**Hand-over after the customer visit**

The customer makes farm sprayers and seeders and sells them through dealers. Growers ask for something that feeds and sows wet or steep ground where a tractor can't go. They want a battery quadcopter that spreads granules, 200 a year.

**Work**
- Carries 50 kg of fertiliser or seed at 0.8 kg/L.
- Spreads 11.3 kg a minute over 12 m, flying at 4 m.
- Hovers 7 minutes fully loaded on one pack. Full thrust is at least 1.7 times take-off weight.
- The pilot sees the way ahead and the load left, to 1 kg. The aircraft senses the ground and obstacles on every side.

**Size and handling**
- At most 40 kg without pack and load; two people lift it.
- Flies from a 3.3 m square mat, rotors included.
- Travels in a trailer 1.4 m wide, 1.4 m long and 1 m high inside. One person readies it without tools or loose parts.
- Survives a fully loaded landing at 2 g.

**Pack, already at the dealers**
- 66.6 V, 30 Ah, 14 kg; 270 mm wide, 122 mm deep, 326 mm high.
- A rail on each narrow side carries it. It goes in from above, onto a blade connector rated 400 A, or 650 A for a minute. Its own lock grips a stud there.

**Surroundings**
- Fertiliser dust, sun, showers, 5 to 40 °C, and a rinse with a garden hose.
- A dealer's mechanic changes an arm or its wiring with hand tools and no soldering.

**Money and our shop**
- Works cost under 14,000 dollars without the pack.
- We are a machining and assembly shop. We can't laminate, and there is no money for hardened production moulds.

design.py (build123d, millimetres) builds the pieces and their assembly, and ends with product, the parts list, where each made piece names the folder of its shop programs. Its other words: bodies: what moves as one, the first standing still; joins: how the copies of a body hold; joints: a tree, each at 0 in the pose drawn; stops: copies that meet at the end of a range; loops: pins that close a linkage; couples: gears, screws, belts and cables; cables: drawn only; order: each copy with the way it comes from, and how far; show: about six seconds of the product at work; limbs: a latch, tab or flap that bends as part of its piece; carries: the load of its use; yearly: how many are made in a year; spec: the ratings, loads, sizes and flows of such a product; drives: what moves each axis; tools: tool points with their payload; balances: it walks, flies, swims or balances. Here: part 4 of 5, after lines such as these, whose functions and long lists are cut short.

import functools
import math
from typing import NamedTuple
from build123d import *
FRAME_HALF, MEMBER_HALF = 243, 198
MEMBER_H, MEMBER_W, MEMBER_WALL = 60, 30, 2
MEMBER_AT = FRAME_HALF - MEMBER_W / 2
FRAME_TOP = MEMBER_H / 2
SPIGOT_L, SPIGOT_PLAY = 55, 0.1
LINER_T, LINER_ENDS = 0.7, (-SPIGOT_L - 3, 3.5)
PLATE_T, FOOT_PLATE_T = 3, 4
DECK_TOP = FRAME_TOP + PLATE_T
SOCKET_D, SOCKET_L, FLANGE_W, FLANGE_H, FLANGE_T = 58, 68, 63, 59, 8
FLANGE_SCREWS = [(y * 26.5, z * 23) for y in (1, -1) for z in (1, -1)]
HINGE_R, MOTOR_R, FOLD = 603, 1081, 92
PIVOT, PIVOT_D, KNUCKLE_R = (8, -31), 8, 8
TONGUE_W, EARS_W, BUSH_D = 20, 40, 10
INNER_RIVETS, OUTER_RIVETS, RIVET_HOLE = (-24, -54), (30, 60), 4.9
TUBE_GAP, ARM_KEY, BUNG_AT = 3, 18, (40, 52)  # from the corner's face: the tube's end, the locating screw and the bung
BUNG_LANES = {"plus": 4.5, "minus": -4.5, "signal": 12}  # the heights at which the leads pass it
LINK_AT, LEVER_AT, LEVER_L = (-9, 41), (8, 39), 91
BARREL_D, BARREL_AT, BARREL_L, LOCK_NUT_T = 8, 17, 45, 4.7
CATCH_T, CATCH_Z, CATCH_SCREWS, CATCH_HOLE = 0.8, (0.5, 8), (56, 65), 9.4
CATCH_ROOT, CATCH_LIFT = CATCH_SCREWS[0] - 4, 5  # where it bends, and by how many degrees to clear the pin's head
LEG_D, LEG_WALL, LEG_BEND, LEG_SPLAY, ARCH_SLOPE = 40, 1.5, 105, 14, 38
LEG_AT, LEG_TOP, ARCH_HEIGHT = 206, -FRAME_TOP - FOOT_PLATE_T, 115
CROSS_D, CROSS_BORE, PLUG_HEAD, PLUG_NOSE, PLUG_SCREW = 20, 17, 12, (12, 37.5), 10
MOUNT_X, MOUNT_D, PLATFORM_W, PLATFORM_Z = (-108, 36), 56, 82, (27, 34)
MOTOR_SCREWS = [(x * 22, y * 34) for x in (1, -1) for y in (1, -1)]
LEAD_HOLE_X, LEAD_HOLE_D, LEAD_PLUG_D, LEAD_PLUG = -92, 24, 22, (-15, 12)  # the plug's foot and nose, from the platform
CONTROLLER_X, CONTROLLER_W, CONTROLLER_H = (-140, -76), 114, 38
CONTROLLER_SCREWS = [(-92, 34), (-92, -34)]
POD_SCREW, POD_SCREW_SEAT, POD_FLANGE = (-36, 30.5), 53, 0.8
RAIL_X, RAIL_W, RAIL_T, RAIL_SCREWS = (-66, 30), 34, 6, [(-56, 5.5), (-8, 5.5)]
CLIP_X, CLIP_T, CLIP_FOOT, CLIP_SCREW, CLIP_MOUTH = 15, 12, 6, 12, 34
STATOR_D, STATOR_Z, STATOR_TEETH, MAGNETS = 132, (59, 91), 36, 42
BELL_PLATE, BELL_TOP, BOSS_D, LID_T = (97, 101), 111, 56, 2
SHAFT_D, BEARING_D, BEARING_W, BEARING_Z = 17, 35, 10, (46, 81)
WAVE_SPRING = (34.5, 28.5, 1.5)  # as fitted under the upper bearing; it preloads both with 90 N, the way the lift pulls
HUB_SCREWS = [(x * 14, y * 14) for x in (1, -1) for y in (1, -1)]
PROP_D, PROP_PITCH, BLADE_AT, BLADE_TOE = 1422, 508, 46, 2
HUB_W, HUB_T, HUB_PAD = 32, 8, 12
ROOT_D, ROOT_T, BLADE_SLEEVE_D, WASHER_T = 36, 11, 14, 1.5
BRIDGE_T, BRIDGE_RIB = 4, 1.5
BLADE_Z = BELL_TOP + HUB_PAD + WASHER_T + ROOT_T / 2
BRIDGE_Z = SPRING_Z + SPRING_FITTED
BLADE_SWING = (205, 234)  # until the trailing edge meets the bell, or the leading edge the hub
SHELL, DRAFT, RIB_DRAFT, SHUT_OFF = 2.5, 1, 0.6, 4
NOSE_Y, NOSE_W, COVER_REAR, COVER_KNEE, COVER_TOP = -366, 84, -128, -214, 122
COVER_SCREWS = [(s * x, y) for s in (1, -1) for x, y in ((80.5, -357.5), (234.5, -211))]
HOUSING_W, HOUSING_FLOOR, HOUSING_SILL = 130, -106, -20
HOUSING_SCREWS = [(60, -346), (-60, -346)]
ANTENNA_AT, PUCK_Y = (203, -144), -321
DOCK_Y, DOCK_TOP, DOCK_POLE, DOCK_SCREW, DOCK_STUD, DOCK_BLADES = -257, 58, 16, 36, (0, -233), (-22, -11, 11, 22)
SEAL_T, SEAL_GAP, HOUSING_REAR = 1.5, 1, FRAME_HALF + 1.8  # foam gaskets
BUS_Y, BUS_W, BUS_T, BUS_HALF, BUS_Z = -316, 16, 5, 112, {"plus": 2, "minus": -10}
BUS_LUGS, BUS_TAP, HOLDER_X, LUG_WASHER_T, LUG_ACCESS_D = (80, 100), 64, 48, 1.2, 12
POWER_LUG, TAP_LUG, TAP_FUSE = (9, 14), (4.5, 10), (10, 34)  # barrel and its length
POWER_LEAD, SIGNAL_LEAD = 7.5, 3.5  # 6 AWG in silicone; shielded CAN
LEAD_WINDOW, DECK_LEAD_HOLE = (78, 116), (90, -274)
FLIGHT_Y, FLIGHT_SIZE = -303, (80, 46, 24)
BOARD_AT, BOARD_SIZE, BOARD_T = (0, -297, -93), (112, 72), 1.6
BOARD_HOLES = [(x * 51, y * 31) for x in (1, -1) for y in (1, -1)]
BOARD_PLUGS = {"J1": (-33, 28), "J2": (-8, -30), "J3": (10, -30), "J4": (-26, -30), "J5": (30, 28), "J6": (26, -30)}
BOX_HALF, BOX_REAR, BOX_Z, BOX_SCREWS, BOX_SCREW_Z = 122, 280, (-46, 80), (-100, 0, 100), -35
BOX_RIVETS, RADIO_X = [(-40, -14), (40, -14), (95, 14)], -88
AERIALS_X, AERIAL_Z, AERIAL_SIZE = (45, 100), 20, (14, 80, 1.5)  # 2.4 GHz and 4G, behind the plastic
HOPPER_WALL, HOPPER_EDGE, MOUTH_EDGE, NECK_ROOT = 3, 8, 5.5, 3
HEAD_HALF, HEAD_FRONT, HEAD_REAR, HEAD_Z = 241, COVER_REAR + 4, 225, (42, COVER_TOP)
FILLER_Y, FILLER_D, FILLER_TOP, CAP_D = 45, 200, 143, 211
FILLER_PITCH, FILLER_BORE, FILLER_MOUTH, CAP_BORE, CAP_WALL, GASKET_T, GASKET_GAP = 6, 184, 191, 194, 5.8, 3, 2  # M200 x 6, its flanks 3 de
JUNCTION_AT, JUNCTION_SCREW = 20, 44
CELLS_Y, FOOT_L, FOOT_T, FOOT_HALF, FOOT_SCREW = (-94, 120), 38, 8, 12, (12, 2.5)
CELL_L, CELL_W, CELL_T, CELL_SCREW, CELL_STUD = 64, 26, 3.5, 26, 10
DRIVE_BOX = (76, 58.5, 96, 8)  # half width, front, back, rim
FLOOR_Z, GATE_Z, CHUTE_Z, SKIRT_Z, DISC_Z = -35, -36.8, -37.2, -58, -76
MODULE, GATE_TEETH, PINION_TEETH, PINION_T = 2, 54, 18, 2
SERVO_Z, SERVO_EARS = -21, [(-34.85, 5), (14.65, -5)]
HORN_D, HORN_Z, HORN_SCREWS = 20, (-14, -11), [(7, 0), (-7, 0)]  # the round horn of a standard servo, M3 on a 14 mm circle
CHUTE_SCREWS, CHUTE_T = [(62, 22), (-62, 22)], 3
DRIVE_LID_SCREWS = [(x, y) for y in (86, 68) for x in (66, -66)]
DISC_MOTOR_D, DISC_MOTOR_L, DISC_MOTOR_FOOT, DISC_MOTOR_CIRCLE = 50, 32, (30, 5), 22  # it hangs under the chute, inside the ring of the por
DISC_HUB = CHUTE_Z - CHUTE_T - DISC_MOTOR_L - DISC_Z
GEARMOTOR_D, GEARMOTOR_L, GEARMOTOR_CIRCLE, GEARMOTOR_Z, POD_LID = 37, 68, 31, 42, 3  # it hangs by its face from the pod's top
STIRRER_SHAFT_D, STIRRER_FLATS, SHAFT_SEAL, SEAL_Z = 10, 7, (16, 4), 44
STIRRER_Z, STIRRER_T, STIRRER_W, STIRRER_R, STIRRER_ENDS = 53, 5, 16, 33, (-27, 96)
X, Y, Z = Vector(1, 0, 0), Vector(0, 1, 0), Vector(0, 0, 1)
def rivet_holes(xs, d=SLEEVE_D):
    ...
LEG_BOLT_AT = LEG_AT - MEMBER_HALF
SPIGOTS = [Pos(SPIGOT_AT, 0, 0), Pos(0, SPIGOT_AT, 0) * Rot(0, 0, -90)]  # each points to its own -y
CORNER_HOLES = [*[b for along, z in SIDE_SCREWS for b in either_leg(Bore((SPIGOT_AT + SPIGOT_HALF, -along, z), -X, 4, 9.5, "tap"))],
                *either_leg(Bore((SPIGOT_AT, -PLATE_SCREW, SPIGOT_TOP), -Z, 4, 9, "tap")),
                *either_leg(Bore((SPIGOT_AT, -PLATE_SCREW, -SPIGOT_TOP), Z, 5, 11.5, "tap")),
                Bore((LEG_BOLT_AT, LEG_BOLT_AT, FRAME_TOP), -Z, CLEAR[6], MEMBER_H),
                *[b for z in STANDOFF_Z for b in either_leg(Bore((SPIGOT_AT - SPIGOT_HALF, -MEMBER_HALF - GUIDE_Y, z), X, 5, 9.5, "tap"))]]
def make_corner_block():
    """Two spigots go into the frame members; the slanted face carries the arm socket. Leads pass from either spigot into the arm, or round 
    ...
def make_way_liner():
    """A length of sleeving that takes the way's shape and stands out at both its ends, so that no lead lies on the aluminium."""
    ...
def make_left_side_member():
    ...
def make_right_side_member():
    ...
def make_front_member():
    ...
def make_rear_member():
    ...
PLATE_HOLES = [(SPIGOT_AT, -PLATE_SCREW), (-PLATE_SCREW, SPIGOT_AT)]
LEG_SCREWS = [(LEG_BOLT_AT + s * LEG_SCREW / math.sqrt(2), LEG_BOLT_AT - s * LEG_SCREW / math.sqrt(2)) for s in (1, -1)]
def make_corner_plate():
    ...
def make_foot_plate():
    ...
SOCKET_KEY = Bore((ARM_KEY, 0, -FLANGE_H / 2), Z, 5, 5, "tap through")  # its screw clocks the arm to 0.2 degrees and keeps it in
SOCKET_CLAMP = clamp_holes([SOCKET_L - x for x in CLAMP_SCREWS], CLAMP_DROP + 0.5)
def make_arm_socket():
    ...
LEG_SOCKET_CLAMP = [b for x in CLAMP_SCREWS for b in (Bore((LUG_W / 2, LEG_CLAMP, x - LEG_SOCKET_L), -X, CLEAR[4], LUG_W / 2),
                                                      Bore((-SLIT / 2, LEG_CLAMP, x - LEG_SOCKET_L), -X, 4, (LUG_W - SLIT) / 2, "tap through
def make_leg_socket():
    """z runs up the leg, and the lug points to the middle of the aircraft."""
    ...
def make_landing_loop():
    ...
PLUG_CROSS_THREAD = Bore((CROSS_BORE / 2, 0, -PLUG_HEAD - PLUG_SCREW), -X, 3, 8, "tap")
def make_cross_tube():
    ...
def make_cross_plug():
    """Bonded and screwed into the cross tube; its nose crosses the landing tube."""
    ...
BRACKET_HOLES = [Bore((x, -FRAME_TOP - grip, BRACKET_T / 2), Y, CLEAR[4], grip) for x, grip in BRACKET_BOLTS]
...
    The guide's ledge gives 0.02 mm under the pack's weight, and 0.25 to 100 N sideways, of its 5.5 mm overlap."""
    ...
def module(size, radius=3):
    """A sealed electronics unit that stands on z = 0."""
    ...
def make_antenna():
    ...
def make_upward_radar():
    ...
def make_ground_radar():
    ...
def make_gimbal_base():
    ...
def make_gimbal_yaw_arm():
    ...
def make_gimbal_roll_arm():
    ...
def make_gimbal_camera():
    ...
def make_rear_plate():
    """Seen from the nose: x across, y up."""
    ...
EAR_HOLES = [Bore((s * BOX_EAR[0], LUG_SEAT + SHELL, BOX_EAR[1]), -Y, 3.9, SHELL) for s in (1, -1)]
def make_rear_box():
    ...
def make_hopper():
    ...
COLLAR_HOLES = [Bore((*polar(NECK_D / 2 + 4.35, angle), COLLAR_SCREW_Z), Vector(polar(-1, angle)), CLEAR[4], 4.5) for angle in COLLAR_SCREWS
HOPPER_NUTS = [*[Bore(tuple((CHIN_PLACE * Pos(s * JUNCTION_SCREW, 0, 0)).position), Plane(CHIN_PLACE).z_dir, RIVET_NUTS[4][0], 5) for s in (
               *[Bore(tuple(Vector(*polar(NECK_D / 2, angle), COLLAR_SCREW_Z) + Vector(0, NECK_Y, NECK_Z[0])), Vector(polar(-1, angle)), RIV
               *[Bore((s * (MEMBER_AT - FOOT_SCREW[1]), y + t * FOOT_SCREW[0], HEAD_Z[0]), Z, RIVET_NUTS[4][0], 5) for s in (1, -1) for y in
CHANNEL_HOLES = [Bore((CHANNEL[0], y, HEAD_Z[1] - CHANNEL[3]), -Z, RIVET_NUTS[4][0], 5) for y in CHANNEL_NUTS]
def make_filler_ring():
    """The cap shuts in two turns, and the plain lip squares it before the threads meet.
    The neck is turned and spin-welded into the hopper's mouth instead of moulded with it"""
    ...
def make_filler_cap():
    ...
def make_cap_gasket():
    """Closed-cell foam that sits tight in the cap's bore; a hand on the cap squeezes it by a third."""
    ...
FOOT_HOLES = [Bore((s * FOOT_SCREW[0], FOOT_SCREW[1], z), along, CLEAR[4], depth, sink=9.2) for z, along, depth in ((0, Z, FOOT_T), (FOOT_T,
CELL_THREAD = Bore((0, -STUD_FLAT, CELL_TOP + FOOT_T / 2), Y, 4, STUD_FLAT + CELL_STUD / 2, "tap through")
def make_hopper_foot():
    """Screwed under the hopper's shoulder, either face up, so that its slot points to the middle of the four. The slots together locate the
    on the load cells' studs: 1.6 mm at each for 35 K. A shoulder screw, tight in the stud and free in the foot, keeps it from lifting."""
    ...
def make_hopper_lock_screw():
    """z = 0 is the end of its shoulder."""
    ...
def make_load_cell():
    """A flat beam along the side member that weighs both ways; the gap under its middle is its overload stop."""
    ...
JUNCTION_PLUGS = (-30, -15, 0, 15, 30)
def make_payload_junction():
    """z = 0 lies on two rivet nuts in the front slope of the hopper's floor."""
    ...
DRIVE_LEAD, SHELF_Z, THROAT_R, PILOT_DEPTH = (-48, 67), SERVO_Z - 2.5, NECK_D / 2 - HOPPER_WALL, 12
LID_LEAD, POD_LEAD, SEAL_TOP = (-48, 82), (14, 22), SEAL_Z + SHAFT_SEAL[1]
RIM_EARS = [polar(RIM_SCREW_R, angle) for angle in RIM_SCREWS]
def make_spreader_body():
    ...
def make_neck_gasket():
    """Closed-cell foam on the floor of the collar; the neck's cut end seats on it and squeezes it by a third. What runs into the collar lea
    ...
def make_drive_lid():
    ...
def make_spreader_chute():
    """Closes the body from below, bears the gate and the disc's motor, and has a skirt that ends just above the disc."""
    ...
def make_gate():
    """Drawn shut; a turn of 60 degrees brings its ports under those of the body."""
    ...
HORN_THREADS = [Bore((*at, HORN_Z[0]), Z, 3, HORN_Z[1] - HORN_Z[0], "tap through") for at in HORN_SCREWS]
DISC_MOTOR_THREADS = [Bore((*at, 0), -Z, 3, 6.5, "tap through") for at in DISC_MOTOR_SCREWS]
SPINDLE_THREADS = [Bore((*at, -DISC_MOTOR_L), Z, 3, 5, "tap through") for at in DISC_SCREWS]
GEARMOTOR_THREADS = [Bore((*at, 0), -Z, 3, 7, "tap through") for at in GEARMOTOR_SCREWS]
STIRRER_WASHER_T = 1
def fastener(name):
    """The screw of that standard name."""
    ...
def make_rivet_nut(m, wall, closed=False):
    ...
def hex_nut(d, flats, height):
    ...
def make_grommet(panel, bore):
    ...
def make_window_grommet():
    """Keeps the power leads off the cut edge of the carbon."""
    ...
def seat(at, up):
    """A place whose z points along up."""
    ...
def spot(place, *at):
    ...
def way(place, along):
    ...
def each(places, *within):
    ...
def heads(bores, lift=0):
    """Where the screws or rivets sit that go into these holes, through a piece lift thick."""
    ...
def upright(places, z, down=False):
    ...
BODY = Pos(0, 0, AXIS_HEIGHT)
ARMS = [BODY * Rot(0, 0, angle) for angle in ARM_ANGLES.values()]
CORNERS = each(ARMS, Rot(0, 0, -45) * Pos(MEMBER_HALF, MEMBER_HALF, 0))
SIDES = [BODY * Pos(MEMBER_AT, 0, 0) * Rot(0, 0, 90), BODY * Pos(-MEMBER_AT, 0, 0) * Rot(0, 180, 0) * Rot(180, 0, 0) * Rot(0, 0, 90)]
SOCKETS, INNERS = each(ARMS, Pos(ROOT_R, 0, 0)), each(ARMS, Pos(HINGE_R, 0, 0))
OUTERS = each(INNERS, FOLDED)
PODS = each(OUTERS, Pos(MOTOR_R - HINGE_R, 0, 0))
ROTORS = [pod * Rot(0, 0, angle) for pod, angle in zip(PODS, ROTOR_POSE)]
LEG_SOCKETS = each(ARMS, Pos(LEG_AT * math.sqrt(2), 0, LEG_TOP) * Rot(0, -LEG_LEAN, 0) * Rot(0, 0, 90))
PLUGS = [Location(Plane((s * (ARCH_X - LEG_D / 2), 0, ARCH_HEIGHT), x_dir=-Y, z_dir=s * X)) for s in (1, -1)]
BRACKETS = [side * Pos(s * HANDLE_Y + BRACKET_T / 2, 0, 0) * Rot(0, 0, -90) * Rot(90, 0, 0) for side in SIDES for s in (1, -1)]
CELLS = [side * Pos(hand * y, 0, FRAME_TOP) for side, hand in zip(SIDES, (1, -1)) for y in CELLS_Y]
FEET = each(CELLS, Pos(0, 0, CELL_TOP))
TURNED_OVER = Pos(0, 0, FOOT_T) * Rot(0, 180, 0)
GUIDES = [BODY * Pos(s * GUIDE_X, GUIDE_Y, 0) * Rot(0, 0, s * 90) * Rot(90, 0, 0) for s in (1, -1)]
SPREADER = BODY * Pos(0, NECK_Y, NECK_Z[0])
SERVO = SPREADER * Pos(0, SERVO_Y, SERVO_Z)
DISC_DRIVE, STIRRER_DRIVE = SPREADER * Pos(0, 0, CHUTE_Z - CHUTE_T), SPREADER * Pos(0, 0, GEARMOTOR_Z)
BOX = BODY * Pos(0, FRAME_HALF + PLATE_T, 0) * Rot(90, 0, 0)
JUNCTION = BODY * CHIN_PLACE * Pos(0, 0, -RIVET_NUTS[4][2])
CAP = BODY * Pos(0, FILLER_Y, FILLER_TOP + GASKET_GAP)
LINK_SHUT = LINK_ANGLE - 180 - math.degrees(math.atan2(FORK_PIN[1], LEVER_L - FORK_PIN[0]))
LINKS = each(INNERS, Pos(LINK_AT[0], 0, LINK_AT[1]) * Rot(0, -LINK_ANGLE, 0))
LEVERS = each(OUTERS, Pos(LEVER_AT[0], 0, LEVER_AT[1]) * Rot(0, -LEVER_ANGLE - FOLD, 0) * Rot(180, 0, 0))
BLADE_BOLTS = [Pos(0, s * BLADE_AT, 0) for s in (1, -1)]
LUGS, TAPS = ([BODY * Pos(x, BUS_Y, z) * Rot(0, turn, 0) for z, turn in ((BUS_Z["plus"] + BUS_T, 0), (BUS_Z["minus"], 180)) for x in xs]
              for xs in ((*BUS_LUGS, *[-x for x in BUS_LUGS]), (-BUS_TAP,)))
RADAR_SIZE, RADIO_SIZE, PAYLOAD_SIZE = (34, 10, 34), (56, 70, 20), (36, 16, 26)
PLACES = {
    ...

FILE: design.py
    "Dock seal": upright([(0, DOCK_Y)], DECK_TOP),
    "Cover gasket": upright([(0, 0)], DECK_TOP),
    "Housing gasket": upright([(0, 0)], FRAME_TOP - SEAL_T),
    "Mouth gasket": [BODY * Pos(0, -FRAME_HALF, 0) * Rot(90, 0, 0)],
    "Aerial": [BODY * Pos(x, BOX_REAR - SHELL, AERIAL_Z) * Rot(90, 0, 0) for x in AERIALS_X],
    "Rear plate": [BOX],
    "Rear box": [BODY],
    "Radio": [BODY * Pos(RADIO_X, FRAME_HALF + PLATE_T, 18) * Rot(-90, 0, 0)],
    "Cell nut": each(CELLS, *[Pos(s * CELL_SCREW, 0, 0) for s in (1, -1)]),
    "Load cell": CELLS,
    "Hopper foot": [foot * TURNED_OVER if k in (1, 2) else foot for k, foot in enumerate(FEET)],
    "Hopper lock screw": each(CELLS, *heads([CELL_THREAD])),
    "Hopper": [BODY],
    "Hopper nut": each([BODY], *heads(HOPPER_NUTS)),
    "Channel nut": each([BODY], *heads(CHANNEL_HOLES)),
    "Filler ring": upright([(0, FILLER_Y)], HEAD_Z[1]),
    "Cap gasket": [CAP * Pos(0, 0, -GASKET_T)],
    "Filler cap": [CAP],
    "Payload junction": [JUNCTION],
    "Spreader body": [SPREADER],
    "Neck gasket": [SPREADER],
    "Spreader chute": [SPREADER],
    "Drive lid": [SPREADER * Pos(0, 0, DRIVE_BOX[3])],
    "Gate": [SPREADER * Pos(0, 0, GATE_Z)],
    "Gate pinion": [SERVO * Pos(0, 0, HORN_Z[0] - PINION_T)],
    "Servo case": [SERVO],
    "Servo output": [SERVO],
    "Spreader controller": [SPREADER * Pos(-41, 81, SHELF_Z)],
    "Disc motor": [DISC_DRIVE],
    "Disc spindle": [DISC_DRIVE],
    "Spreader disc": [SPREADER * Pos(0, 0, DISC_Z)],
    "Stirrer motor": [STIRRER_DRIVE],
    "Stirrer shaft": [STIRRER_DRIVE],
    "Shaft seal": [SPREADER * Pos(0, 0, SEAL_Z)],
    "Stirrer": [SPREADER * Pos(0, 0, STIRRER_Z)],
    "Stirrer washer": [SPREADER * Pos(0, 0, STIRRER_Z + STIRRER_T)],
    "Tube rivet": [*each(INNERS, *heads(rivet_holes(INNER_RIVETS))), *each(OUTERS, *heads(rivet_holes(OUTER_RIVETS)))],
    "Frame rivet": [BOX * Pos(*at, 0) * Rot(180, 0, 0) for at in BOX_RIVETS],
}

SCREWS = {
    "Frame screw": ("ISO4762 M4x10", each(CORNERS, *heads(CORNER_HOLES[:8], MEMBER_WALL + SPIGOT_PLAY))),
    "Plate screw": ("ISO4762 M4x12", each(CORNERS, *[Pos(*at, DECK_TOP) for at in PLATE_HOLES])),
    "Foot screw": ("ISO4762 M5x16", each(CORNERS, *[seat((*at, LEG_TOP), -Z) for at in PLATE_HOLES])),
    "Leg bolt": ("ISO4762 M6x80", each(CORNERS, Pos(LEG_BOLT_AT, LEG_BOLT_AT, DECK_TOP))),
    "Leg screw": ("ISO10642 M4x12", each(CORNERS, *[Pos(*at, -FRAME_TOP - 0.12) for at in LEG_SCREWS])),
    "Leg clamp screw": ("ISO4762 M4x20", each(LEG_SOCKETS, *heads(LEG_SOCKET_CLAMP[0::2]))),
    "Cross screw": ("ISO7380 M6x16", each(PLUGS, Pos(0, 0, LEG_D))),
    "Cross tube screw": ("ISO7380 M3x8", each(PLUGS, *heads([PLUG_CROSS_THREAD], (CROSS_D - CROSS_BORE) / 2))),
    "Handle screw": ("ISO7380 M4x8", each(BRACKETS, *heads(BLOCK_THREADS[:1], MEMBER_WALL + 0.1))),
    "Handle bolt": ("ISO4762 M4x25", each(BRACKETS, *heads(BRACKET_HOLES[:1]))),
    "Outer handle bolt": ("ISO4762 M4x45", each(BRACKETS, *heads(BRACKET_HOLES[1:]))),
    "Socket screw": ("ISO4762 M5x20", each(SOCKETS, *[seat((FLANGE_T, y, z), X) for y, z in FLANGE_SCREWS])),
    "Socket clamp screw": ("ISO4762 M4x20", each(SOCKETS, *heads(SOCKET_CLAMP[0::2]))),
    "Socket key screw, thread lock": ("ISO7380 M5x8", each(SOCKETS, *heads([SOCKET_KEY]))),
    "Inner clamp screw": ("ISO4762 M4x20", each(INNERS, *heads(INNER_CLAMP[0::2]))),
    "Outer clamp screw": ("ISO4762 M4x20", each(OUTERS, *heads(OUTER_CLAMP[0::2]))),
    "Hinge pin screw, thread lock": ("ISO7380 M5x10", each(PLACES["Hinge pin"], *heads([HINGE_PIN_THREAD]))),
    "Latch pin screw, thread lock": ("ISO7380 M4x8", each(PLACES["Latch pin"], *heads([LATCH_PIN_THREAD]))),
    "Catch screw, thread lock": ("ISO7380 M3x6", each(LEVERS, *heads(CATCH_THREADS, CATCH_T))),
    "Mount clamp screw": ("ISO4762 M5x20", each(PODS, *heads(MOUNT_HOLES[0:6:2]))),
    "Mount key screw, thread lock": ("ISO7380 M4x20", each(PODS, *heads(MOUNT_HOLES[-1:]))),
    "Motor screw, thread lock": ("ISO4762 M6x20", each(PODS, *[seat((*at, PLATFORM_Z[0]), -Z) for at in MOTOR_SCREWS])),
    "Controller screw": ("ISO4762 M4x16", each(PODS, *[seat((*at, PLATFORM_Z[0]), -Z) for at in CONTROLLER_SCREWS])),
    "Pod screw": ("ISO7380 M4x20", each(PLACES["Pod sleeve"], Pos(0, 0, POD_FLANGE))),
    "Rail screw": ("ISO4762 M4x12", each(PLACES["Nozzle rail"], *[seat((*at, 0), -Z) for at in RAIL_SCREWS])),
    "Clip screw": ("ISO7380 M4x12", each(PLACES["Stowage clip"], *[seat((0, s * CLIP_SCREW, -CLIP_FOOT), -Z) for s in (1, -1)])),
    "Shaft screw, thread lock": ("ISO7380 M8x16", each(PLACES["Shaft retainer"], Rot(180, 0, 0))),
    "Lid screw, thread lock": ("ISO7380 M3x8", each(ROTORS, *[Pos(*at, BELL_TOP) for at in LID_HOLES])),
    "Hub screw, thread lock": ("ISO4762 M6x20", each(ROTORS, *[Pos(*at, BELL_TOP + HUB_T) for at in HUB_SCREWS])),
    "Blade bolt, thread lock": ("ISO4762 M8x30", each(each(ROTORS, *BLADE_BOLTS), Pos(0, 0, BRIDGE_Z + BRIDGE_T + BRIDGE_RIB))),
    "Guide screw, thread lock": ("ISO7380 M4x12", upright(GUIDE_SCREWS, DECK_TOP)),
    "Guide bolt, thread lock": ("ISO4762 M5x75", each(GUIDES, *heads(GUIDE_BOLT_HOLES))),
    "Dock screw, thread lock": ("ISO4762 M4x12", upright(DOCK_SCREWS, FRAME_TOP, True)),
    "Pole screw, thread lock": ("ISO7380 M8x16", [BODY * seat((s * DOCK_POLE, DOCK_Y, BUS_Z[pole]), -Z) for s, pole in ((1, "plus"), (-1, "minus"))]),
    "Lug screw": ("ISO7380 M5x8", each(PLACES["Lug washer"], Pos(0, 0, LUG_WASHER_T))),
    "Holder screw": ("TAPPING 3.5x13", upright(HOLDER_SCREWS, DECK_TOP)),
    "Housing screw": ("ISO4762 M3x6", upright(HOUSING_SCREWS, FRAME_TOP - 3, True)),
    "Housing lug screw": ("ISO7380 M3x10", each([BODY], *heads(HOUSING_SIDE_HOLES[:2], 0.02))),
    "Board screw": ("TAPPING 2.9x9.5", each(PLACES["Power board"], *[Pos(*at, BOARD_T) for at in BOARD_HOLES])),
    "Sensor screw": ("ISO7380 M3x8", upright(UNDER_SCREWS, HOUSING_FLOOR + SHELL)),
    "Cover screw": ("ISO7380 M3x6", upright(COVER_SCREWS, DECK_TOP + SHELL + 0.5)),
    "Box screw": ("ISO4762 M3x6", [BODY * seat((x, FRAME_HALF + PLATE_T + 3, BOX_SCREW_Z), Y) for x in BOX_SCREWS]),
    "Box ear screw": ("ISO7380 M3x10", each([BODY], *heads(EAR_HOLES))),
    "Junction screw": ("ISO7380 M4x12", [JUNCTION * seat((s * JUNCTION_SCREW, 0, -3), -Z) for s in (1, -1)]),
    "Cell screw, thread lock": ("ISO7380 M4x12", each(PLACES["Cell nut"], Pos(0, 0, CELL_T))),
    "Hopper foot screw, thread lock": ("ISO10642 M4x16", each(FEET, *heads(FOOT_HOLES[:2], -0.12))),
    "Collar screw": ("ISO7380 M4x12", each([SPREADER], *heads(COLLAR_HOLES))),
    "Chute screw": ("TAPPING 4.2x13", [SPREADER * seat((*at, CHUTE_Z - CHUTE_T), -Z) for at in CHUTE_SCREWS]),
    "Rim screw": ("TAPPING 2.9x9.5", [SPREADER * Pos(*at, CHUTE_Z + SHELL) for at in RIM_EARS]),
    "Drive lid screw": ("TAPPING 4.2x13", [SPREADER * Pos(*at, DRIVE_BOX[3] + SHELL) for at in DRIVE_LID_SCREWS]),
    "Servo screw": ("TAPPING 3.5x9.5", [SERVO * Pos(-x, y, 0) for x, y in SERVO_EARS]),
    "Pinion screw, thread lock": ("ISO7380 M3x5", each([SERVO], *heads(HORN_THREADS, PINION_T))),
    "Disc motor screw": ("ISO7380 M3x8", each([DISC_DRIVE], *heads(DISC_MOTOR_THREADS, CHUTE_T))),

    "Spindle screw, thread lock": ("ISO7380 M3x8", each([DISC_DRIVE], *heads(SPINDLE_THREADS, DISC_HUB))),
    "Stirrer motor screw": ("ISO7380 M3x8", each([STIRRER_DRIVE], *heads(GEARMOTOR_THREADS, POD_LID))),
    "Stirrer screw, thread lock": ("ISO7380 M4x10", each(PLACES["Stirrer washer"], Pos(0, 0, STIRRER_WASHER_T))),
}
PLACES.update({name: places for name, (_, places) in SCREWS.items()})


def placed(name, piece):
    return [place * piece for place in PLACES[name]]


def screws(name):
    return placed(name, fastener(SCREWS[name][0]))


def copies(name, part=0, of=1):
    """The names of a piece's copies; or of one of several equal shares of them."""
    count = len(PLACES[name]) // of
    return [f"{name}-{part * count + k + 1}" for k in range(count)]


def vector(v):
    return [round(c, 4) + 0.0 for c in v]


def put(names, along=None, travel=30):
    names = [names] if isinstance(names, str) else names
    return {"put": names} if along is None else {"put": names, "from": vector(along), "travel": travel}


def insert(names, travel=None, side=1):
    """Steps that put screws, pins and rivets in along their own axes, all those of one direction together."""
    steps = {}
    for copy in names:
        name, _, number = copy.rpartition("-")
        length = travel or float(SCREWS[name][0].split("x")[-1]) + 1
        steps.setdefault((*vector(way(PLACES[name][int(number) - 1], Z * side)), length), []).append(copy)
    return [put(found, key[:3], key[3]) for key, found in steps.items()]


# ---------------------------------------------------------------- the four arms
def on_arm(k, *names):
    return [copy for name in names for copy in copies(name, k, 4)]


def arm_blades(k):
    return copies("Propeller blade CW" if k % 2 else "Propeller blade CCW", k // 2, 2)


def arm_latch(name, k):
    """The pins, or their screws, at the fork, at the lever's pivot and at the lever's far end."""
    return [f"{name}-{4 * place + k + 1}" for place in range(3)]


def arm_bodies(k, arm):
    pins, caps = arm_latch("Latch pin", k), arm_latch("Latch pin screw, thread lock", k)
    return {f"{arm} arm": [*on_arm(k, "Outer hinge", "Outer tube", "Hinge pin", "Hinge pin screw, thread lock", "Outer clamp screw", "Motor mount", "Mount clamp screw", "Nozzle rail", "Rail screw",
                                   "Stowage clip", "Clip screw", "Left pod cover", "Right pod cover", "Pod sleeve", "Pod screw", "Motor controller", "Controller screw", "Lamp lens", "Motor base",
                                   "Motor screw, thread lock", "Stator", "Bearing outer ring", "Bearing spring", "Controller plug", "Mount key screw, thread lock"), *copies("Tube rivet", 4 + k, 8)],
            f"{arm} link": on_arm(k, "Link barrel", "Link nut", "Fork eye", "Lever eye"),
            f"{arm} lever": [*on_arm(k, "Latch lever", "Latch catch", "Catch screw, thread lock"), *pins[1:], *caps[1:]],
            f"{arm} rotor": on_arm(k, "Motor bell", "Magnet ring", "Bell lid", "Lid screw, thread lock", "Motor shaft", "Bearing inner ring", "Bearing spacer", "Shaft retainer", "Shaft screw, thread lock",
                                   "Propeller hub", "Hub screw, thread lock", "Hub bridge", "Blade sleeve", "Blade washer", "Blade spring", "Blade bolt, thread lock"),
            **{f"{arm} blade {n + 1}": [blade] for n, blade in enumerate(arm_blades(k))}}


def hinge(name, on, moves, place, at, axis, **more):
    return {"name": name, "type": "hinge", "on": on, "moves": moves, "at": vector(spot(place, *at)), "axis": vector(way(place, axis)), **more}


def in_clip(k):
    return [f"Stowage clip-{k + 1}", f"Landing loop-{1 if k in (1, 2) else 2}"]


def arm_joints(k, arm):
    freed = {f"{arm} catch": CATCH_LIFT}
    unfolded = {**freed, f"{arm} fold": -FOLD}
    # At 0 the arm hangs folded in its clip. At -FOLD it is open, the hinge's faces meet and the link is on dead centre;
    # the link then goes on to LINK_SHUT, where the lever lies on the fork and the catch drops over the pin's head
    return [hinge(f"{arm} fold", "frame", f"{arm} arm", INNERS[k], (PIVOT[0], 0, PIVOT[1]), Y, range=[-FOLD, 0], after=freed, holds_by=in_clip(k)),
            hinge(f"{arm} link", "frame", f"{arm} link", LINKS[k], (0, 0, 0), Y, range=[LINK_SHUT, 0], after=freed, holds_by=in_clip(k)),
            hinge(f"{arm} lever", f"{arm} arm", f"{arm} lever", OUTERS[k], (LEVER_AT[0], 0, LEVER_AT[1]), Y),
            hinge(f"{arm} rotor", f"{arm} arm", f"{arm} rotor", PODS[k], (0, 0, BLADE_Z), -Z if k % 2 else Z, after=unfolded),
            *[hinge(f"{arm} blade {n + 1}", f"{arm} rotor", f"{arm} blade {n + 1}", ROTORS[k], (0, s * BLADE_AT, BLADE_Z), -s * Z, range=[0, BLADE_SWING[(n + k) % 2]], after=unfolded,
                    holds_by=[copies("Blade washer", 2 * k + n, 8)[1], blade]) for n, (s, blade) in enumerate(zip((1, -1), arm_blades(k)))]]


def arm_joins(k):
    one = lambda name: f"{name}-{k + 1}"
    return [[one("Arm socket"), one("Inner tube"), "clamp"], [one("Inner hinge"), one("Inner tube"), "clamp"], [one("Outer hinge"), one("Outer tube"), "clamp"],
            [one("Motor mount"), one("Outer tube"), "clamp"], [one("Leg socket"), f"Landing loop-{1 if k in (1, 2) else 2}", "clamp"],
            [one("Stator"), one("Motor base"), "glue"], [one("Magnet ring"), one("Motor bell"), "glue"], [one("Motor shaft"), one("Motor bell"), "press"], [one("Lamp lens"), one("Motor controller"), "glue"],
            *[[bush, one("Inner hinge"), "press"] for bush in on_arm(k, "Hinge bush")], [on_arm(k, "Bearing outer ring")[0], one("Motor base"), "press"],
            [one("Arm bung"), one("Inner tube"), "press"], [one("Controller plug"), one("Motor controller"), "snap"], *[[liner, one("Corner block"), "glue"] for liner in on_arm(k, "Way liner")]]


def arm_order(k, arm):
    """The harness goes in lugs first: by the hole under the controller, through both tubes and, as the arm is offered to its socket, on a pull cord through the frame to the nose."""
    one = lambda name: f"{name}-{k + 1}"
    out, across = way(ARMS[k], X), way(ARMS[k], Y)
    along, up = way(PODS[k], X), way(PODS[k], Z)
    lower, upper = zip(on_arm(k, "Bearing outer ring"), on_arm(k, "Bearing inner ring"))
    bushes, covers = on_arm(k, "Hinge bush"), on_arm(k, "Left pod cover", "Right pod cover")
    pins, caps = arm_latch("Latch pin", k), arm_latch("Latch pin screw, thread lock", k)
    return [{"group": f"{arm} bell", "steps": [put(one("Motor bell")), put(one("Motor shaft"), up, 70), put(one("Magnet ring"), -up, 10), put(one("Bell lid"), up, 10),
                                               *insert(on_arm(k, "Lid screw, thread lock"))]},
            {"group": f"{arm} motor", "steps": [put(one("Motor base")), put(one("Stator"), up, 40), put(list(lower), -up, 25), put(one("Bearing spacer"), up, 40), put(one("Bearing spring"), up, 15), put(list(upper), up, 12),
                                                put(f"@{arm} bell", up, 55), put(one("Shaft retainer"), -up, 15), *insert(on_arm(k, "Shaft screw, thread lock"))]},
            {"group": f"{arm} link", "steps": [put(one("Fork eye")), put(one("Link nut"), way(LINKS[k], X), 16), put(one("Link barrel"), way(LINKS[k], X), 12), put(one("Lever eye"), way(LINKS[k], X), 12)]},
            {"group": f"{arm} lever", "steps": [put(one("Latch lever")), put(one("Latch catch"), way(LEVERS[k], Y), 10), *insert(on_arm(k, "Catch screw, thread lock"))]},
            {"group": f"{arm} controller", "steps": [put(one("Motor controller")), put(one("Controller plug"), -up, 15)]},
            {"group": f"{arm} outer arm", "steps": [put(one("Outer hinge")), put(one("Outer tube"), along, 60), *insert(on_arm(k, "Outer clamp screw")), *insert(copies("Tube rivet", 4 + k, 8), 12),
                                                    put(one("Motor mount"), along, 150), *insert(on_arm(k, "Mount key screw, thread lock")), *insert(on_arm(k, "Mount clamp screw")),
                                                    put(f"@{arm} motor", up, 10), *insert(on_arm(k, "Motor screw, thread lock")), put(f"@{arm} controller", up, 20), *insert(on_arm(k, "Controller screw")),
                                                    put(one("Lamp lens"), -along, 10), put(covers[0], across, 60), put(covers[1], -across, 60),
                                                    *insert(on_arm(k, "Pod sleeve"), 40), *insert(on_arm(k, "Pod screw")), put(one("Nozzle rail"), -up, 10), *insert(on_arm(k, "Rail screw")), put(one("Stowage clip"), -up, 10),
                                                    *insert(on_arm(k, "Clip screw"))]},
            {"group": f"{arm} arm", "steps": [put(one("Inner hinge")), put(bushes[0], across, 12), put(bushes[1], -across, 12), put(one("Inner tube"), -out, 60), *insert(on_arm(k, "Inner clamp screw")),
                                              *insert(copies("Tube rivet", k, 8), 12), put(f"@{arm} outer arm", along, 25), *insert([one("Hinge pin")], 42),
                                              *insert(on_arm(k, "Hinge pin screw, thread lock")), put(f"@{arm} link", Z, 20), *insert(pins[:1], 24), put(f"@{arm} lever", way(LEVERS[k], Z), 25),
                                              *insert(pins[1:], 24), *insert(caps), put(one("Arm bung"), -out, 55)]},
            put(f"@{arm} arm", out, 75), *insert(on_arm(k, "Socket key screw, thread lock")), *insert(on_arm(k, "Socket clamp screw"))]


def propeller_order(k):
    up, washers = way(PODS[k], Z), on_arm(k, "Blade washer")
    return [put(f"Propeller hub-{k + 1}", up, 10), *insert(on_arm(k, "Hub screw, thread lock")), put(on_arm(k, "Blade sleeve"), up, 10), put(washers[0::2], up, 15),
            *[put(blade, up, 60) for blade in (arm_blades(k) if k % 2 else arm_blades(k)[::-1])], put(washers[1::2], up, 5), put(on_arm(k, "Blade spring"), up, 5), put(f"Hub bridge-{k + 1}", up, 10),
            *insert(on_arm(k, "Blade bolt, thread lock"))]


def frame_order():
    side_screws = copies("Frame screw")
    spigot = LINER_ENDS[1] - LINER_ENDS[0]
    corners = [{"group": f"corner {k + 1}", "steps": [put(f"Corner block-{k + 1}"), *[put(liner, way(CORNERS[k] * place, -Y), spigot) for liner, place in zip(on_arm(k, "Way liner"), SPIGOTS)]]} for k in range(4)]
    ends = [{"group": f"{end} end", "steps": [put(f"{end.title()} member-1"), put(f"@corner {a}", -X, spigot), put(f"@corner {b}", X, spigot)]} for end, a, b in (("front", 1, 2), ("rear", 4, 3))]
    handles = [step for k in range(2) for step in (
        {"group": f"handle {k + 1}", "steps": [put(f"Handle tube-{k + 1}"), *[put(bracket, way(SIDES[k], s * X), 10) for s, bracket in zip((1, -1), copies("Handle bracket", k, 2))]]},
        put(f"@handle {k + 1}", -Z, 15))]
    feet = [step for k in range(4) for step in (put(f"Leg socket-{k + 1}", way(LEG_SOCKETS[k], Z), 40), put(f"Foot plate-{k + 1}", Z, 10))]
    sides = [{"group": f"{side} side", "steps": [put(f"{side.title()} side member-1"), *[put(nut, way(SIDES[k], s * X), 80) for s, nut in zip((1, -1), copies("Handle block", k, 2))],
                                                 *insert(copies("Handle screw", k, 2)), *insert(copies("Cell nut", k, 2), 12)]} for k, side in enumerate(("left", "right"))]
    return [*corners, *ends, *sides, put("@front end"), put("@left side", Y, spigot), put("@right side", Y, spigot), put("@rear end", Y, spigot), *insert(side_screws),
            *handles, *insert(copies("Handle bolt")), *insert(copies("Outer handle bolt")),
            put("Rear plate-1", Y, 10), *insert(copies("Frame rivet"), 12), *insert(copies("Member nut"), 10), put(copies("Load cell"), Z, 10),
            *insert(copies("Cell screw, thread lock")), put(copies("Window grommet"), -Y, 8),
            *[put(f"Arm socket-{k + 1}", way(ARMS[k], X), 10) for k in range(4)], *insert(copies("Socket screw")),
            {"group": "landing gear", "steps": [put("Cross tube-1"), *insert(copies("Cross plug"), 30), *insert(copies("Cross tube screw")),
                                                put("Landing loop-1", X, 45), put("Landing loop-2", -X, 45), *insert(copies("Cross screw")),
                                                *feet, *insert(copies("Leg screw")), *insert(copies("Leg clamp screw"))]},
            put("@landing gear", -Z, 30), *insert(copies("Foot screw")), put(copies("Corner plate"), Z, 10)]


def deck_order():
    taps = -len(TAPS)
    return [{"group": "busbars", "steps": [put("Plus busbar-1"), put("Busbar holder-1", X, 80), put("Minus busbar-1", -X, 160), put("Busbar holder-2", -X, 80), put("Tap fuse-1", Z, 10), put("Tap lug-1", -Z, 10),
                                           *insert(copies("Lug washer")[taps:], 10), *insert(copies("Lug screw")[taps:])]},
            {"group": "deck", "steps": [put("Deck-1"), put("Dock seal-1", Z, 10), put("Battery dock-1", Z, 45), *insert(copies("Dock screw, thread lock")), put("@busbars", -Y, 30),
                                        *insert(copies("Holder screw")), *insert(copies("Pole screw, thread lock")), put("Cover gasket-1", Z, 10), put("Housing gasket-1", -Z, 10)]},
            put("Mouth gasket-1", -Y, 10), put("@deck", Z, 60), *insert(copies("Plate screw")), *insert(copies("Leg bolt")),
            put(copies("Battery guide"), -Z, 10), put(copies("Guide standoff"), Y, 30),
            *[{"put": copies("Guide bolt, thread lock", k, 2), "path": [[-s * 90, 0, 0], [0, 0, 70]]} for k, s in enumerate((1, -1))], *insert(copies("Guide screw, thread lock"))]


def nose_order():
    """With the arms on, their lugs are bolted to the busbars and their signal leads are plugged in; then the nose is closed."""
    lugs = len(LUGS)
    return [put(copies("Cable lug"), Y, 20), *insert(copies("Lug washer")[:lugs], 30), *insert(copies("Lug screw")[:lugs], 35), put(["Deck grommet-1", *copies("Lead grommet")], Z, 8),
            {"group": "gimbal", "steps": [put(["Gimbal base-1", "Gimbal yaw arm-1", "Gimbal roll arm-1", "Gimbal camera-1"])]},
            {"group": "housing", "steps": [put("Nose housing-1"), put("Grommet-1", X, 8), put("Ground radar-1", -Z, 10), put("@gimbal", -Z, 10), *insert(copies("Sensor screw")), put("Power board-1", Z, 20),
                                           *insert(copies("Board screw"))]},
            {"put": ["@housing"], "path": [[0, -5, 0], [0, 0, -60]]}, *insert(copies("Housing screw"), 140), *insert(copies("Housing lug screw")), put(["Flight controller-1", *copies("Obstacle radar")[:3]], Z, 10),
            {"group": "cover", "steps": [put("Nose cover-1"), put(copies("Antenna"), Z, 12), put(copies("Antenna nut"), -Z, 10), put("Upward radar-1", Z, 10)]},
            put("@cover", Z, 95), put(copies("Cover washer"), Z, 90), *insert(copies("Cover screw")), put(["Obstacle radar-4", "Radio-1"], Y, 10),
            {"group": "rear box", "steps": [put("Rear box-1"), put(copies("Aerial"), -Y, 35)]}, put("@rear box", Y, 40), *insert(copies("Box screw"), 40), *insert(copies("Box ear screw"))]


def hopper_order():
    return [{"group": "disc drive", "steps": [put("Spreader chute-1"), put(["Disc motor-1", "Disc spindle-1"], -Z, 25), *insert(copies("Disc motor screw"))]},
            {"group": "spreader", "steps": [put("Spreader body-1"), put(["Servo case-1", "Servo output-1"], Z, 50), *insert(copies("Servo screw")), put("Spreader controller-1", Z, 35),
                                            put("Drive lid-1", Z, 10), *insert(copies("Drive lid screw")), put("Grommet-2", Z, 8), put("Gate pinion-1", -Z, 10), *insert(copies("Pinion screw, thread lock")), put("Gate-1", -Z, 10),
                                            put("Shaft seal-1", -Z, 90), put(["Stirrer motor-1", "Stirrer shaft-1"], -Z, 100), *insert(copies("Stirrer motor screw")),
                                            put("@disc drive", -Z, 10), *insert(copies("Chute screw")), *insert(copies("Rim screw")), put("Spreader disc-1", -Z, 20), *insert(copies("Spindle screw, thread lock")),
                                            put("Neck gasket-1", Z, 60), put("Stirrer-1", Z, 90), put("Stirrer washer-1", Z, 10), *insert(copies("Stirrer screw, thread lock"))]},
            {"group": "cap", "steps": [put("Filler cap-1"), put("Cap gasket-1", -Z, 25)]},
            {"group": "hopper", "steps": [put("Hopper-1"), put("Filler ring-1", Z, 10), *insert(copies("Hopper nut"), 12), *insert(copies("Channel nut"), 16),
                                          put("@spreader", -Z, 105), *insert(copies("Collar screw")), put("Payload junction-1", way(JUNCTION, -Z), 10), *insert(copies("Junction screw")),
                                          put(copies("Hopper foot"), -Z, 10), *insert(copies("Hopper foot screw, thread lock")), put("@cap", Z, 25)]},
            put("@hopper", Z, 720), *insert(copies("Hopper lock screw"), 20)]


# ---------------------------------------------------------------- cables
def cable(d, colour, *stops):
    """Stops are (point, direction) on the frame, with heights from the arm plane, or (body, place, point, direction)."""
    stops = [stop if len(stop) == 4 else ("frame", BODY, *stop) for stop in stops]
    return {"d": d, "finish": f"{colour} rubber", "through": [[body, vector(spot(place, *at)), vector(way(place, Vector(along).normalized()))] for body, place, at, along in stops]}


def sided(s, *stops):
    """The stops as given for the left side, on side s."""
    return [((s * at[0], at[1], at[2]), (s * along[0], along[1], along[2])) for at, along in stops]


def in_frame(rear, aside, z):
    """A lane from the front member's window to the front or the rear corner, aside to the left of the way."""
    middle = [((90, -MEMBER_AT - 30), Y), ((120, -MEMBER_AT), X), ((MEMBER_HALF - SPIGOT_L, -MEMBER_AT), X), ((MEMBER_HALF, -MEMBER_AT), X)]
    if rear:
        middle += [((MEMBER_AT, -MEMBER_HALF), Y), ((MEMBER_AT, MEMBER_HALF), Y)]
    return [(tuple(Vector(*at, z) + Z.cross(along) * aside), tuple(along)) for at, along in middle]


def in_arm(k, arm, lead, aside, above):
    """A lane from the bung at the arm's root through both tubes and the hinge, up to the plug under the motor controller."""
    return [*[("frame", SOCKETS[k], (x, 0, BUNG_LANES[lead]), X) for x in BUNG_AT], ("frame", INNERS[k], (-45, aside, above), X), (f"{arm} arm", OUTERS[k], (50, aside, above), X),
            (f"{arm} arm", PODS[k], (LEAD_HOLE_X - 30, aside, above - 10), X), (f"{arm} arm", PODS[k], (LEAD_HOLE_X - above, aside, PLATFORM_Z[1] + LEAD_PLUG[0]), Z)]


def arm_cables(k, arm):
    """One harness for each arm, unbroken from its lugs and its signal plug in the nose to the plug under its controller."""
    s, rear, half = (1 if k in (1, 2) else -1), k > 1, POWER_LEAD / 2 + 0.15
    aside, lug = (half, BUS_LUGS[0]) if rear else (-half, BUS_LUGS[1])
    power = [cable(POWER_LEAD, colour, *sided(s, ((lug, BUS_Y + 8 + POWER_LUG[1], z), (0, 1, 0)), *in_frame(rear, aside, lane)), *in_arm(k, arm, pole, lane, 0))
             for pole, colour, z, lane in (("plus", "red", BUS_Z["plus"] + BUS_T + POWER_LUG[0] / 2, half), ("minus", "black", BUS_Z["minus"] - POWER_LUG[0] / 2, -half))]
    x, y = DECK_LEAD_HOLE
    signal = [cable(SIGNAL_LEAD, "grey", *sided(s, ((FLIGHT_SIZE[0] / 2, FLIGHT_Y + (17 if rear else 11), 52), (1, 0, 0)), ((x - aside * 0.46, y, 32), (0, 0, -1)), *in_frame(rear, aside * 0.46, 9.3)),
                    *in_arm(k, arm, "signal", 0, 5.5))]
    phases = [cable(POWER_LEAD, "black", (f"{arm} arm", PODS[k], (CONTROLLER_X[1], t, 38.5), X), (f"{arm} arm", PODS[k], (-math.sqrt(59.3 ** 2 - t * t), t, STATOR_Z[0] - 4), Z)) for t in (-15.3, 0, 15.3)]
    return [*power, *signal, *phases]


def on_board(plug, aside=0):
    return (BOARD_AT[0] + BOARD_PLUGS[plug][0] + aside, BOARD_AT[1] + BOARD_PLUGS[plug][1], BOARD_AT[2] + BOARD_T)


def shoulder_cables(s):
    """From both load cells, the side radar and the antenna, along the deck to the flight controller."""
    to_controller = lambda z: (((170, -235, z), (-1, -1, 0)), ((FLIGHT_SIZE[0] / 2 + 45, FLIGHT_Y - 12, z), (-1, 0, 0)), ((FLIGHT_SIZE[0] / 2, FLIGHT_Y - 12, z), (-1, 0, 0)))
    (front, rear), ahead, side, lead = CELLS_Y, (0, -1, 0), MEMBER_AT - CELL_W / 2, DECK_TOP + 2.2
    return [cable(2, "black", *sided(s, ((side, front - 14, FRAME_TOP + 2), (-1, -1, 0.3)), ((CELL_LEAD_X + 1.1, COVER_REAR + 3, lead), ahead), ((CELL_LEAD_X + 1.1, COVER_REAR - 6, lead), ahead),
                                     ((212, -180, 45), (-0.5, -1, 0)), *to_controller(45))),
            cable(2, "black", *sided(s, ((side, rear - 14, FRAME_TOP + 2), (-1, -1, 0)), ((CELL_LEAD_X, 60, FRAME_TOP + 2), ahead), ((CELL_LEAD_X - 0.5, front, FRAME_TOP + 2), ahead),
                                     ((CELL_LEAD_X - 1.1, COVER_REAR + 3, lead), ahead), ((CELL_LEAD_X - 1.1, COVER_REAR - 6, lead), ahead), ((205, -178, 42), (-0.5, -1, 0)), *to_controller(42))),
            cable(3, "black", *sided(s, ((229, -152, 55), (-1, 0, 0)), ((200, -190, 51), (-0.5, -1, 0)), *to_controller(49))),
            cable(2, "black", *sided(s, ((*ANTENNA_AT, COVER_TOP - 10), (0, 0, -1)), ((195, -195, 60), (-0.5, -1, -0.3)), *to_controller(53)))]


def nose_cables():
    up, down = (0, 0, 1), (0, 0, -1)
    taps = [cable(3, colour, ((-BUS_TAP, BUS_Y + 8 + lug[1], z + s * lug[0] / 2), (0, 1, 0)), ((-BUS_TAP + 6, y, -30), down), (on_board("J1", 2.5 * s), down))
            for colour, lug, z, y, s in (("red", TAP_FUSE, BUS_Z["plus"] + BUS_T, -260, 1), ("black", TAP_LUG, BUS_Z["minus"], -284, -1))]
    pack = cable(3, "grey", ((0, DOCK_Y, DECK_TOP), down), ((0, DOCK_Y, -25), down), (on_board("J6"), down))
    aerials = [cable(1.5, "black", ((RADIO_X + RADIO_SIZE[0] / 2, 258, z), (1, 0, 0)), ((x - 20, 266, z), (1, 0, 0)), ((x, BOX_REAR - SHELL - AERIAL_SIZE[2], z), (0, 1, 0))) for x, z in zip(AERIALS_X, (8, 2))]
    under = [cable(3, "black", (on_board(plug), up), ((*[(a + b) / 2 for a, b in zip(on_board(plug), at)], -66), (at[0] - on_board(plug)[0], at[1] - on_board(plug)[1], 0)), ((*at, -85), down), ((*at, HOUSING_FLOOR), down))
             for plug, at in (("J4", FLOOR_LEADS["radar"]), ("J3", FLOOR_LEADS["gimbal"]))]
    front = FLIGHT_Y - FLIGHT_SIZE[1] / 2
    radio = sided(-1, ((FLIGHT_SIZE[0] / 2, FLIGHT_Y + 5, 52), (1, 0, 0)), ((DECK_LEAD_HOLE[0], DECK_LEAD_HOLE[1] - 2.7, 32), down), *in_frame(True, 1.8, -9),
                  ((MEMBER_HALF, MEMBER_AT - 1.8, -9), (-1, 0, 0)), ((MEMBER_HALF - SPIGOT_L - 3, MEMBER_AT - 1.8, -9), (-1, 0, 0)), ((-RADIO_X + 18, MEMBER_AT, 6), (-1, 0, 0)), ((-RADIO_X, FRAME_HALF + PLATE_T, 6), (0, 1, 0)))
    return [*taps, pack, *aerials, *under, cable(3.5, "black", *radio),
            cable(3.5, "black", (on_board("J2"), up), ((*SUPPLY_HOLE, -25), up), ((*SUPPLY_HOLE, 36), up), ((SUPPLY_HOLE[0], front, 48), (0, 1, 0))),
            cable(3, "black", ((0, -348, 46), (0, 1, 0)), ((0, front, 46), (0, 1, 0))),
            cable(3, "black", (tuple(PUCK_PLACE.position), down), ((0, PUCK_Y, DECK_TOP + FLIGHT_SIZE[2]), down)),
            cable(3, "black", ((RADIO_X + RADIO_SIZE[0] / 2, 252, 40), (1, 0, 0)), ((-RADAR_SIZE[0] / 2, 252, 40), (1, 0, 0)))]


def payload_cables():
    plug = lambda n, along: ("frame", JUNCTION, (JUNCTION_PLUGS[n], -2, -24), along)
    drive = lambda at, along: ("frame", SPREADER, at, along)
    (x, y), under = DRIVE_LEAD, CHUTE_Z - CHUTE_T - 2.2  # the motors' leads cross under the solid sector between the ports
    out_of_box = lambda aside: [drive((x, 74, -4 - aside), (0, -1, -1)), drive((x, y + aside, -16), -Z), drive((x, y + aside, CHUTE_Z), -Z), drive((x + 12, y - 2 + aside, -49), (1, -0.3, 0)),
                                drive((-14 + aside, 55 + aside, -46), (1, -1, 0.2))]
    return [cable(6, "black", (on_board("J5"), Z), ((70, *PAYLOAD_EXIT[1:]), X), ((HOUSING_W + 4, *PAYLOAD_EXIT[1:]), X), ((162, -240, -95), (0, 0.4, -1)), ((148, -208, -380), (-0.1, 0, -1)),
                  ((50, -152, -571), (-1, 0.6, -0.05)), plug(2, (-0.3, 0, 1))),
            cable(4, "black", plug(3, -Z), ((26, -108, -545), X), plug(4, (-0.3, 0, 1))),
            cable(4, "black", plug(1, -Z), ((-32, -108, -540), -X), ("frame", JUNCTION, (-48, -2, -5), (0.2, 0, 1))),
            cable(6, "black", plug(0, -Z), ((-52, -78, -530), (-0.4, 1, -0.2)), ((-68, 95, -550), (0, 1, 0)), ((-54, 157, -542), (0.3, 1, 0)), drive((*LID_LEAD, DRIVE_BOX[3] + 6), -Z),
                  drive((*LID_LEAD, SHELF_Z + PAYLOAD_SIZE[2]), -Z)),
            cable(3, "black", *out_of_box(-1.7), drive((-3.5, 36, under), -Y), drive((-3.5, DISC_MOTOR_FOOT[0] / 2 - 0.4, under), -Y)),
            cable(3, "black", *out_of_box(1.7), drive((0, 36, under), -Y), drive((0, 24, under), -Y), drive((0, 15, under + 9), Z), drive((0, 15, GEARMOTOR_Z - GEARMOTOR_L), Z)),
            cable(3.5, "black", drive((-23, 79, -6), X), drive((-10.1, 78, -6), X))]


if __name__ == "__main__":
    assembly = Compound(children=[
        *placed("Corner block", make_corner_block()),  # Corner block
        *placed("Way liner", make_way_liner()),  # Way liner
        *placed("Left side member", make_left_side_member()),  # Left side member
        *placed("Right side member", make_right_side_member()),  # Right side member
        *placed("Front member", make_front_member()),  # Front member
        *placed("Rear member", make_rear_member()),  # Rear member
        *placed("Corner plate", make_corner_plate()),  # Corner plate
        *placed("Foot plate", make_foot_plate()),  # Foot plate
        *placed("Arm socket", make_arm_socket()),  # Arm socket
        *placed("Leg socket", make_leg_socket()),  # Leg socket
        *placed("Landing loop", make_landing_loop()),  # Landing loop
        *placed("Cross tube", make_cross_tube()),  # Cross tube
        *placed("Cross plug", make_cross_plug()),  # Cross plug
        *placed("Handle bracket", make_handle_bracket()),  # Handle bracket
        *placed("Handle block", make_handle_block()),  # Handle block
        *placed("Handle tube", make_handle_tube()),  # Handle tube
        *placed("Inner tube", make_inner_tube()),  # Inner tube
        *placed("Arm bung", make_arm_bung()),  # Arm bung
        *placed("Inner hinge", make_inner_hinge()),  # Inner hinge
        *placed("Outer hinge", make_outer_hinge()),  # Outer hinge
        *placed("Outer tube", make_outer_tube()),  # Outer tube
        *placed("Hinge bush", ring(BUSH_D, PIVOT_D, TONGUE_W / 2)),  # Hinge bush
        *placed("Hinge pin", make_hinge_pin()),  # Hinge pin
        *placed("Latch lever", make_latch_lever()),  # Latch lever
        *placed("Latch catch", make_latch_catch()),  # Latch catch
        *placed("Link barrel", make_link_barrel()),  # Link barrel
        *placed("Link nut", hex_nut(5, 8, LOCK_NUT_T)),  # Link nut
        *placed("Fork eye", make_fork_eye()),  # Fork eye
        *placed("Lever eye", make_lever_eye()),  # Lever eye
        *placed("Latch pin", make_latch_pin()),  # Latch pin
        *placed("Motor mount", make_motor_mount()),  # Motor mount
        *placed("Nozzle rail", make_nozzle_rail()),  # Nozzle rail
        *placed("Stowage clip", make_stowage_clip()),  # Stowage clip
        *placed("Left pod cover", make_left_pod_cover()),  # Left pod cover
        *placed("Right pod cover", make_right_pod_cover()),  # Right pod cover
        *placed("Pod sleeve", make_pod_sleeve()),  # Pod sleeve
        *placed("Motor controller", make_motor_controller()),  # Motor controller
        *placed("Controller plug", make_controller_plug()),  # Controller plug
        *placed("Lamp lens", make_lamp_lens()),  # Lamp lens
        *placed("Motor base", make_motor_base()),  # Motor base
        *placed("Stator", make_stator()),  # Stator
        *placed("Magnet ring", make_magnet_ring()),  # Magnet ring
        *placed("Motor bell", make_motor_bell()),  # Motor bell
        *placed("Bell lid", make_bell_lid()),  # Bell lid
        *placed("Motor shaft", make_motor_shaft()),  # Motor shaft
        *placed("Bearing outer ring", ring(BEARING_D, 23, BEARING_W)),  # Bearing outer ring
        *placed("Bearing inner ring", ring(22.8, SHAFT_D, BEARING_W)),  # Bearing inner ring
        *placed("Bearing spacer", make_bearing_spacer()),  # Bearing spacer
        *placed("Bearing spring", ring(*WAVE_SPRING)),  # Bearing spring
        *placed("Shaft retainer", make_shaft_retainer()),  # Shaft retainer
        *placed("Propeller hub", make_propeller_hub()),  # Propeller hub
        *placed("Hub bridge", make_hub_bridge()),  # Hub bridge

        *placed("Blade sleeve", make_blade_sleeve()),  # Blade sleeve
        *placed("Blade washer", ring(26, BLADE_SLEEVE_D + 0.1, WASHER_T)),  # Blade washer
        *placed("Blade spring", make_blade_spring()),  # Blade spring
        *placed("Propeller blade CCW", make_ccw_blade()),  # Propeller blade CCW
        *placed("Propeller blade CW", make_cw_blade()),  # Propeller blade CW
        *placed("Deck", make_deck()),  # Deck
        *placed("Nose cover", make_nose_cover()),  # Nose cover
        *placed("Cover washer", ring(7, 3.2, 0.5)),  # Cover washer
        *placed("Nose housing", make_nose_housing()),  # Nose housing
        *placed("Member nut", make_rivet_nut(3, MEMBER_WALL)),  # Member nut
        *placed("Plus busbar", make_plus_busbar()),  # Plus busbar
        *placed("Minus busbar", make_minus_busbar()),  # Minus busbar
        *placed("Busbar holder", make_busbar_holder()),  # Busbar holder
        *placed("Cable lug", ring_lug(*POWER_LUG)),  # Cable lug
        *placed("Tap fuse", ring_lug(*TAP_FUSE)),  # Tap fuse
        *placed("Tap lug", ring_lug(*TAP_LUG)),  # Tap lug
        *placed("Lug washer", ring(11, 5.3, LUG_WASHER_T)),  # Lug washer
        *placed("Power board", make_power_board()),  # Power board
        *placed("Flight controller", module(FLIGHT_SIZE)),  # Flight controller
        *placed("Battery dock", make_battery_dock()),  # Battery dock
        *placed("Battery", make_battery()),  # Battery
        *placed("Battery guide", make_battery_guide()),  # Battery guide
        *placed("Guide standoff", make_guide_standoff()),  # Guide standoff
        *placed("Antenna", make_antenna()),  # Antenna
        *placed("Antenna nut", hex_nut(6, 10, 5.2)),  # Antenna nut
        *placed("Upward radar", make_upward_radar()),  # Upward radar
        *placed("Ground radar", make_ground_radar()),  # Ground radar
        *placed("Obstacle radar", module(RADAR_SIZE, 2)),  # Obstacle radar
        *placed("Gimbal base", make_gimbal_base()),  # Gimbal base
        *placed("Gimbal yaw arm", make_gimbal_yaw_arm()),  # Gimbal yaw arm
        *placed("Gimbal roll arm", make_gimbal_roll_arm()),  # Gimbal roll arm
        *placed("Gimbal camera", make_gimbal_camera()),  # Gimbal camera
        *placed("Grommet", make_grommet(SHELL, 6)),  # Grommet
        *placed("Deck grommet", make_grommet(PLATE_T, 3.5)),  # Deck grommet
        *placed("Lead grommet", make_grommet(PLATE_T, 9)),  # Lead grommet
        *placed("Window grommet", make_window_grommet()),  # Window grommet
        *placed("Dock seal", make_dock_seal()),  # Dock seal
        *placed("Cover gasket", make_cover_gasket()),  # Cover gasket
        *placed("Housing gasket", make_housing_gasket()),  # Housing gasket
        *placed("Mouth gasket", make_mouth_gasket()),  # Mouth gasket
        *placed("Aerial", module(AERIAL_SIZE, 2)),  # Aerial
        *placed("Rear plate", make_rear_plate()),  # Rear plate
        *placed("Rear box", make_rear_box()),  # Rear box
        *placed("Radio", module(RADIO_SIZE)),  # Radio
        *placed("Cell nut", make_rivet_nut(4, MEMBER_WALL)),  # Cell nut
        *placed("Hopper foot", make_hopper_foot()),  # Hopper foot
        *placed("Hopper lock screw", make_hopper_lock_screw()),  # Hopper lock screw
        *placed("Load cell", make_load_cell()),  # Load cell
        *placed("Hopper", make_hopper()),  # Hopper
        *placed("Hopper nut", make_rivet_nut(4, HOPPER_WALL)),  # Hopper nut
        *placed("Channel nut", make_rivet_nut(4, HOPPER_WALL, closed=True)),  # Channel nut
        *placed("Filler ring", make_filler_ring()),  # Filler ring
        *placed("Cap gasket", make_cap_gasket()),  # Cap gasket
        *placed("Filler cap", make_filler_cap()),  # Filler cap
        *placed("Payload junction", make_payload_junction()),  # Payload junction
        *placed("Spreader body", make_spreader_body()),  # Spreader body
        *placed("Neck gasket", make_neck_gasket()),  # Neck gasket
        *placed("Spreader chute", make_spreader_chute()),  # Spreader chute
        *placed("Drive lid", make_drive_lid()),  # Drive lid
        *placed("Gate", make_gate()),  # Gate
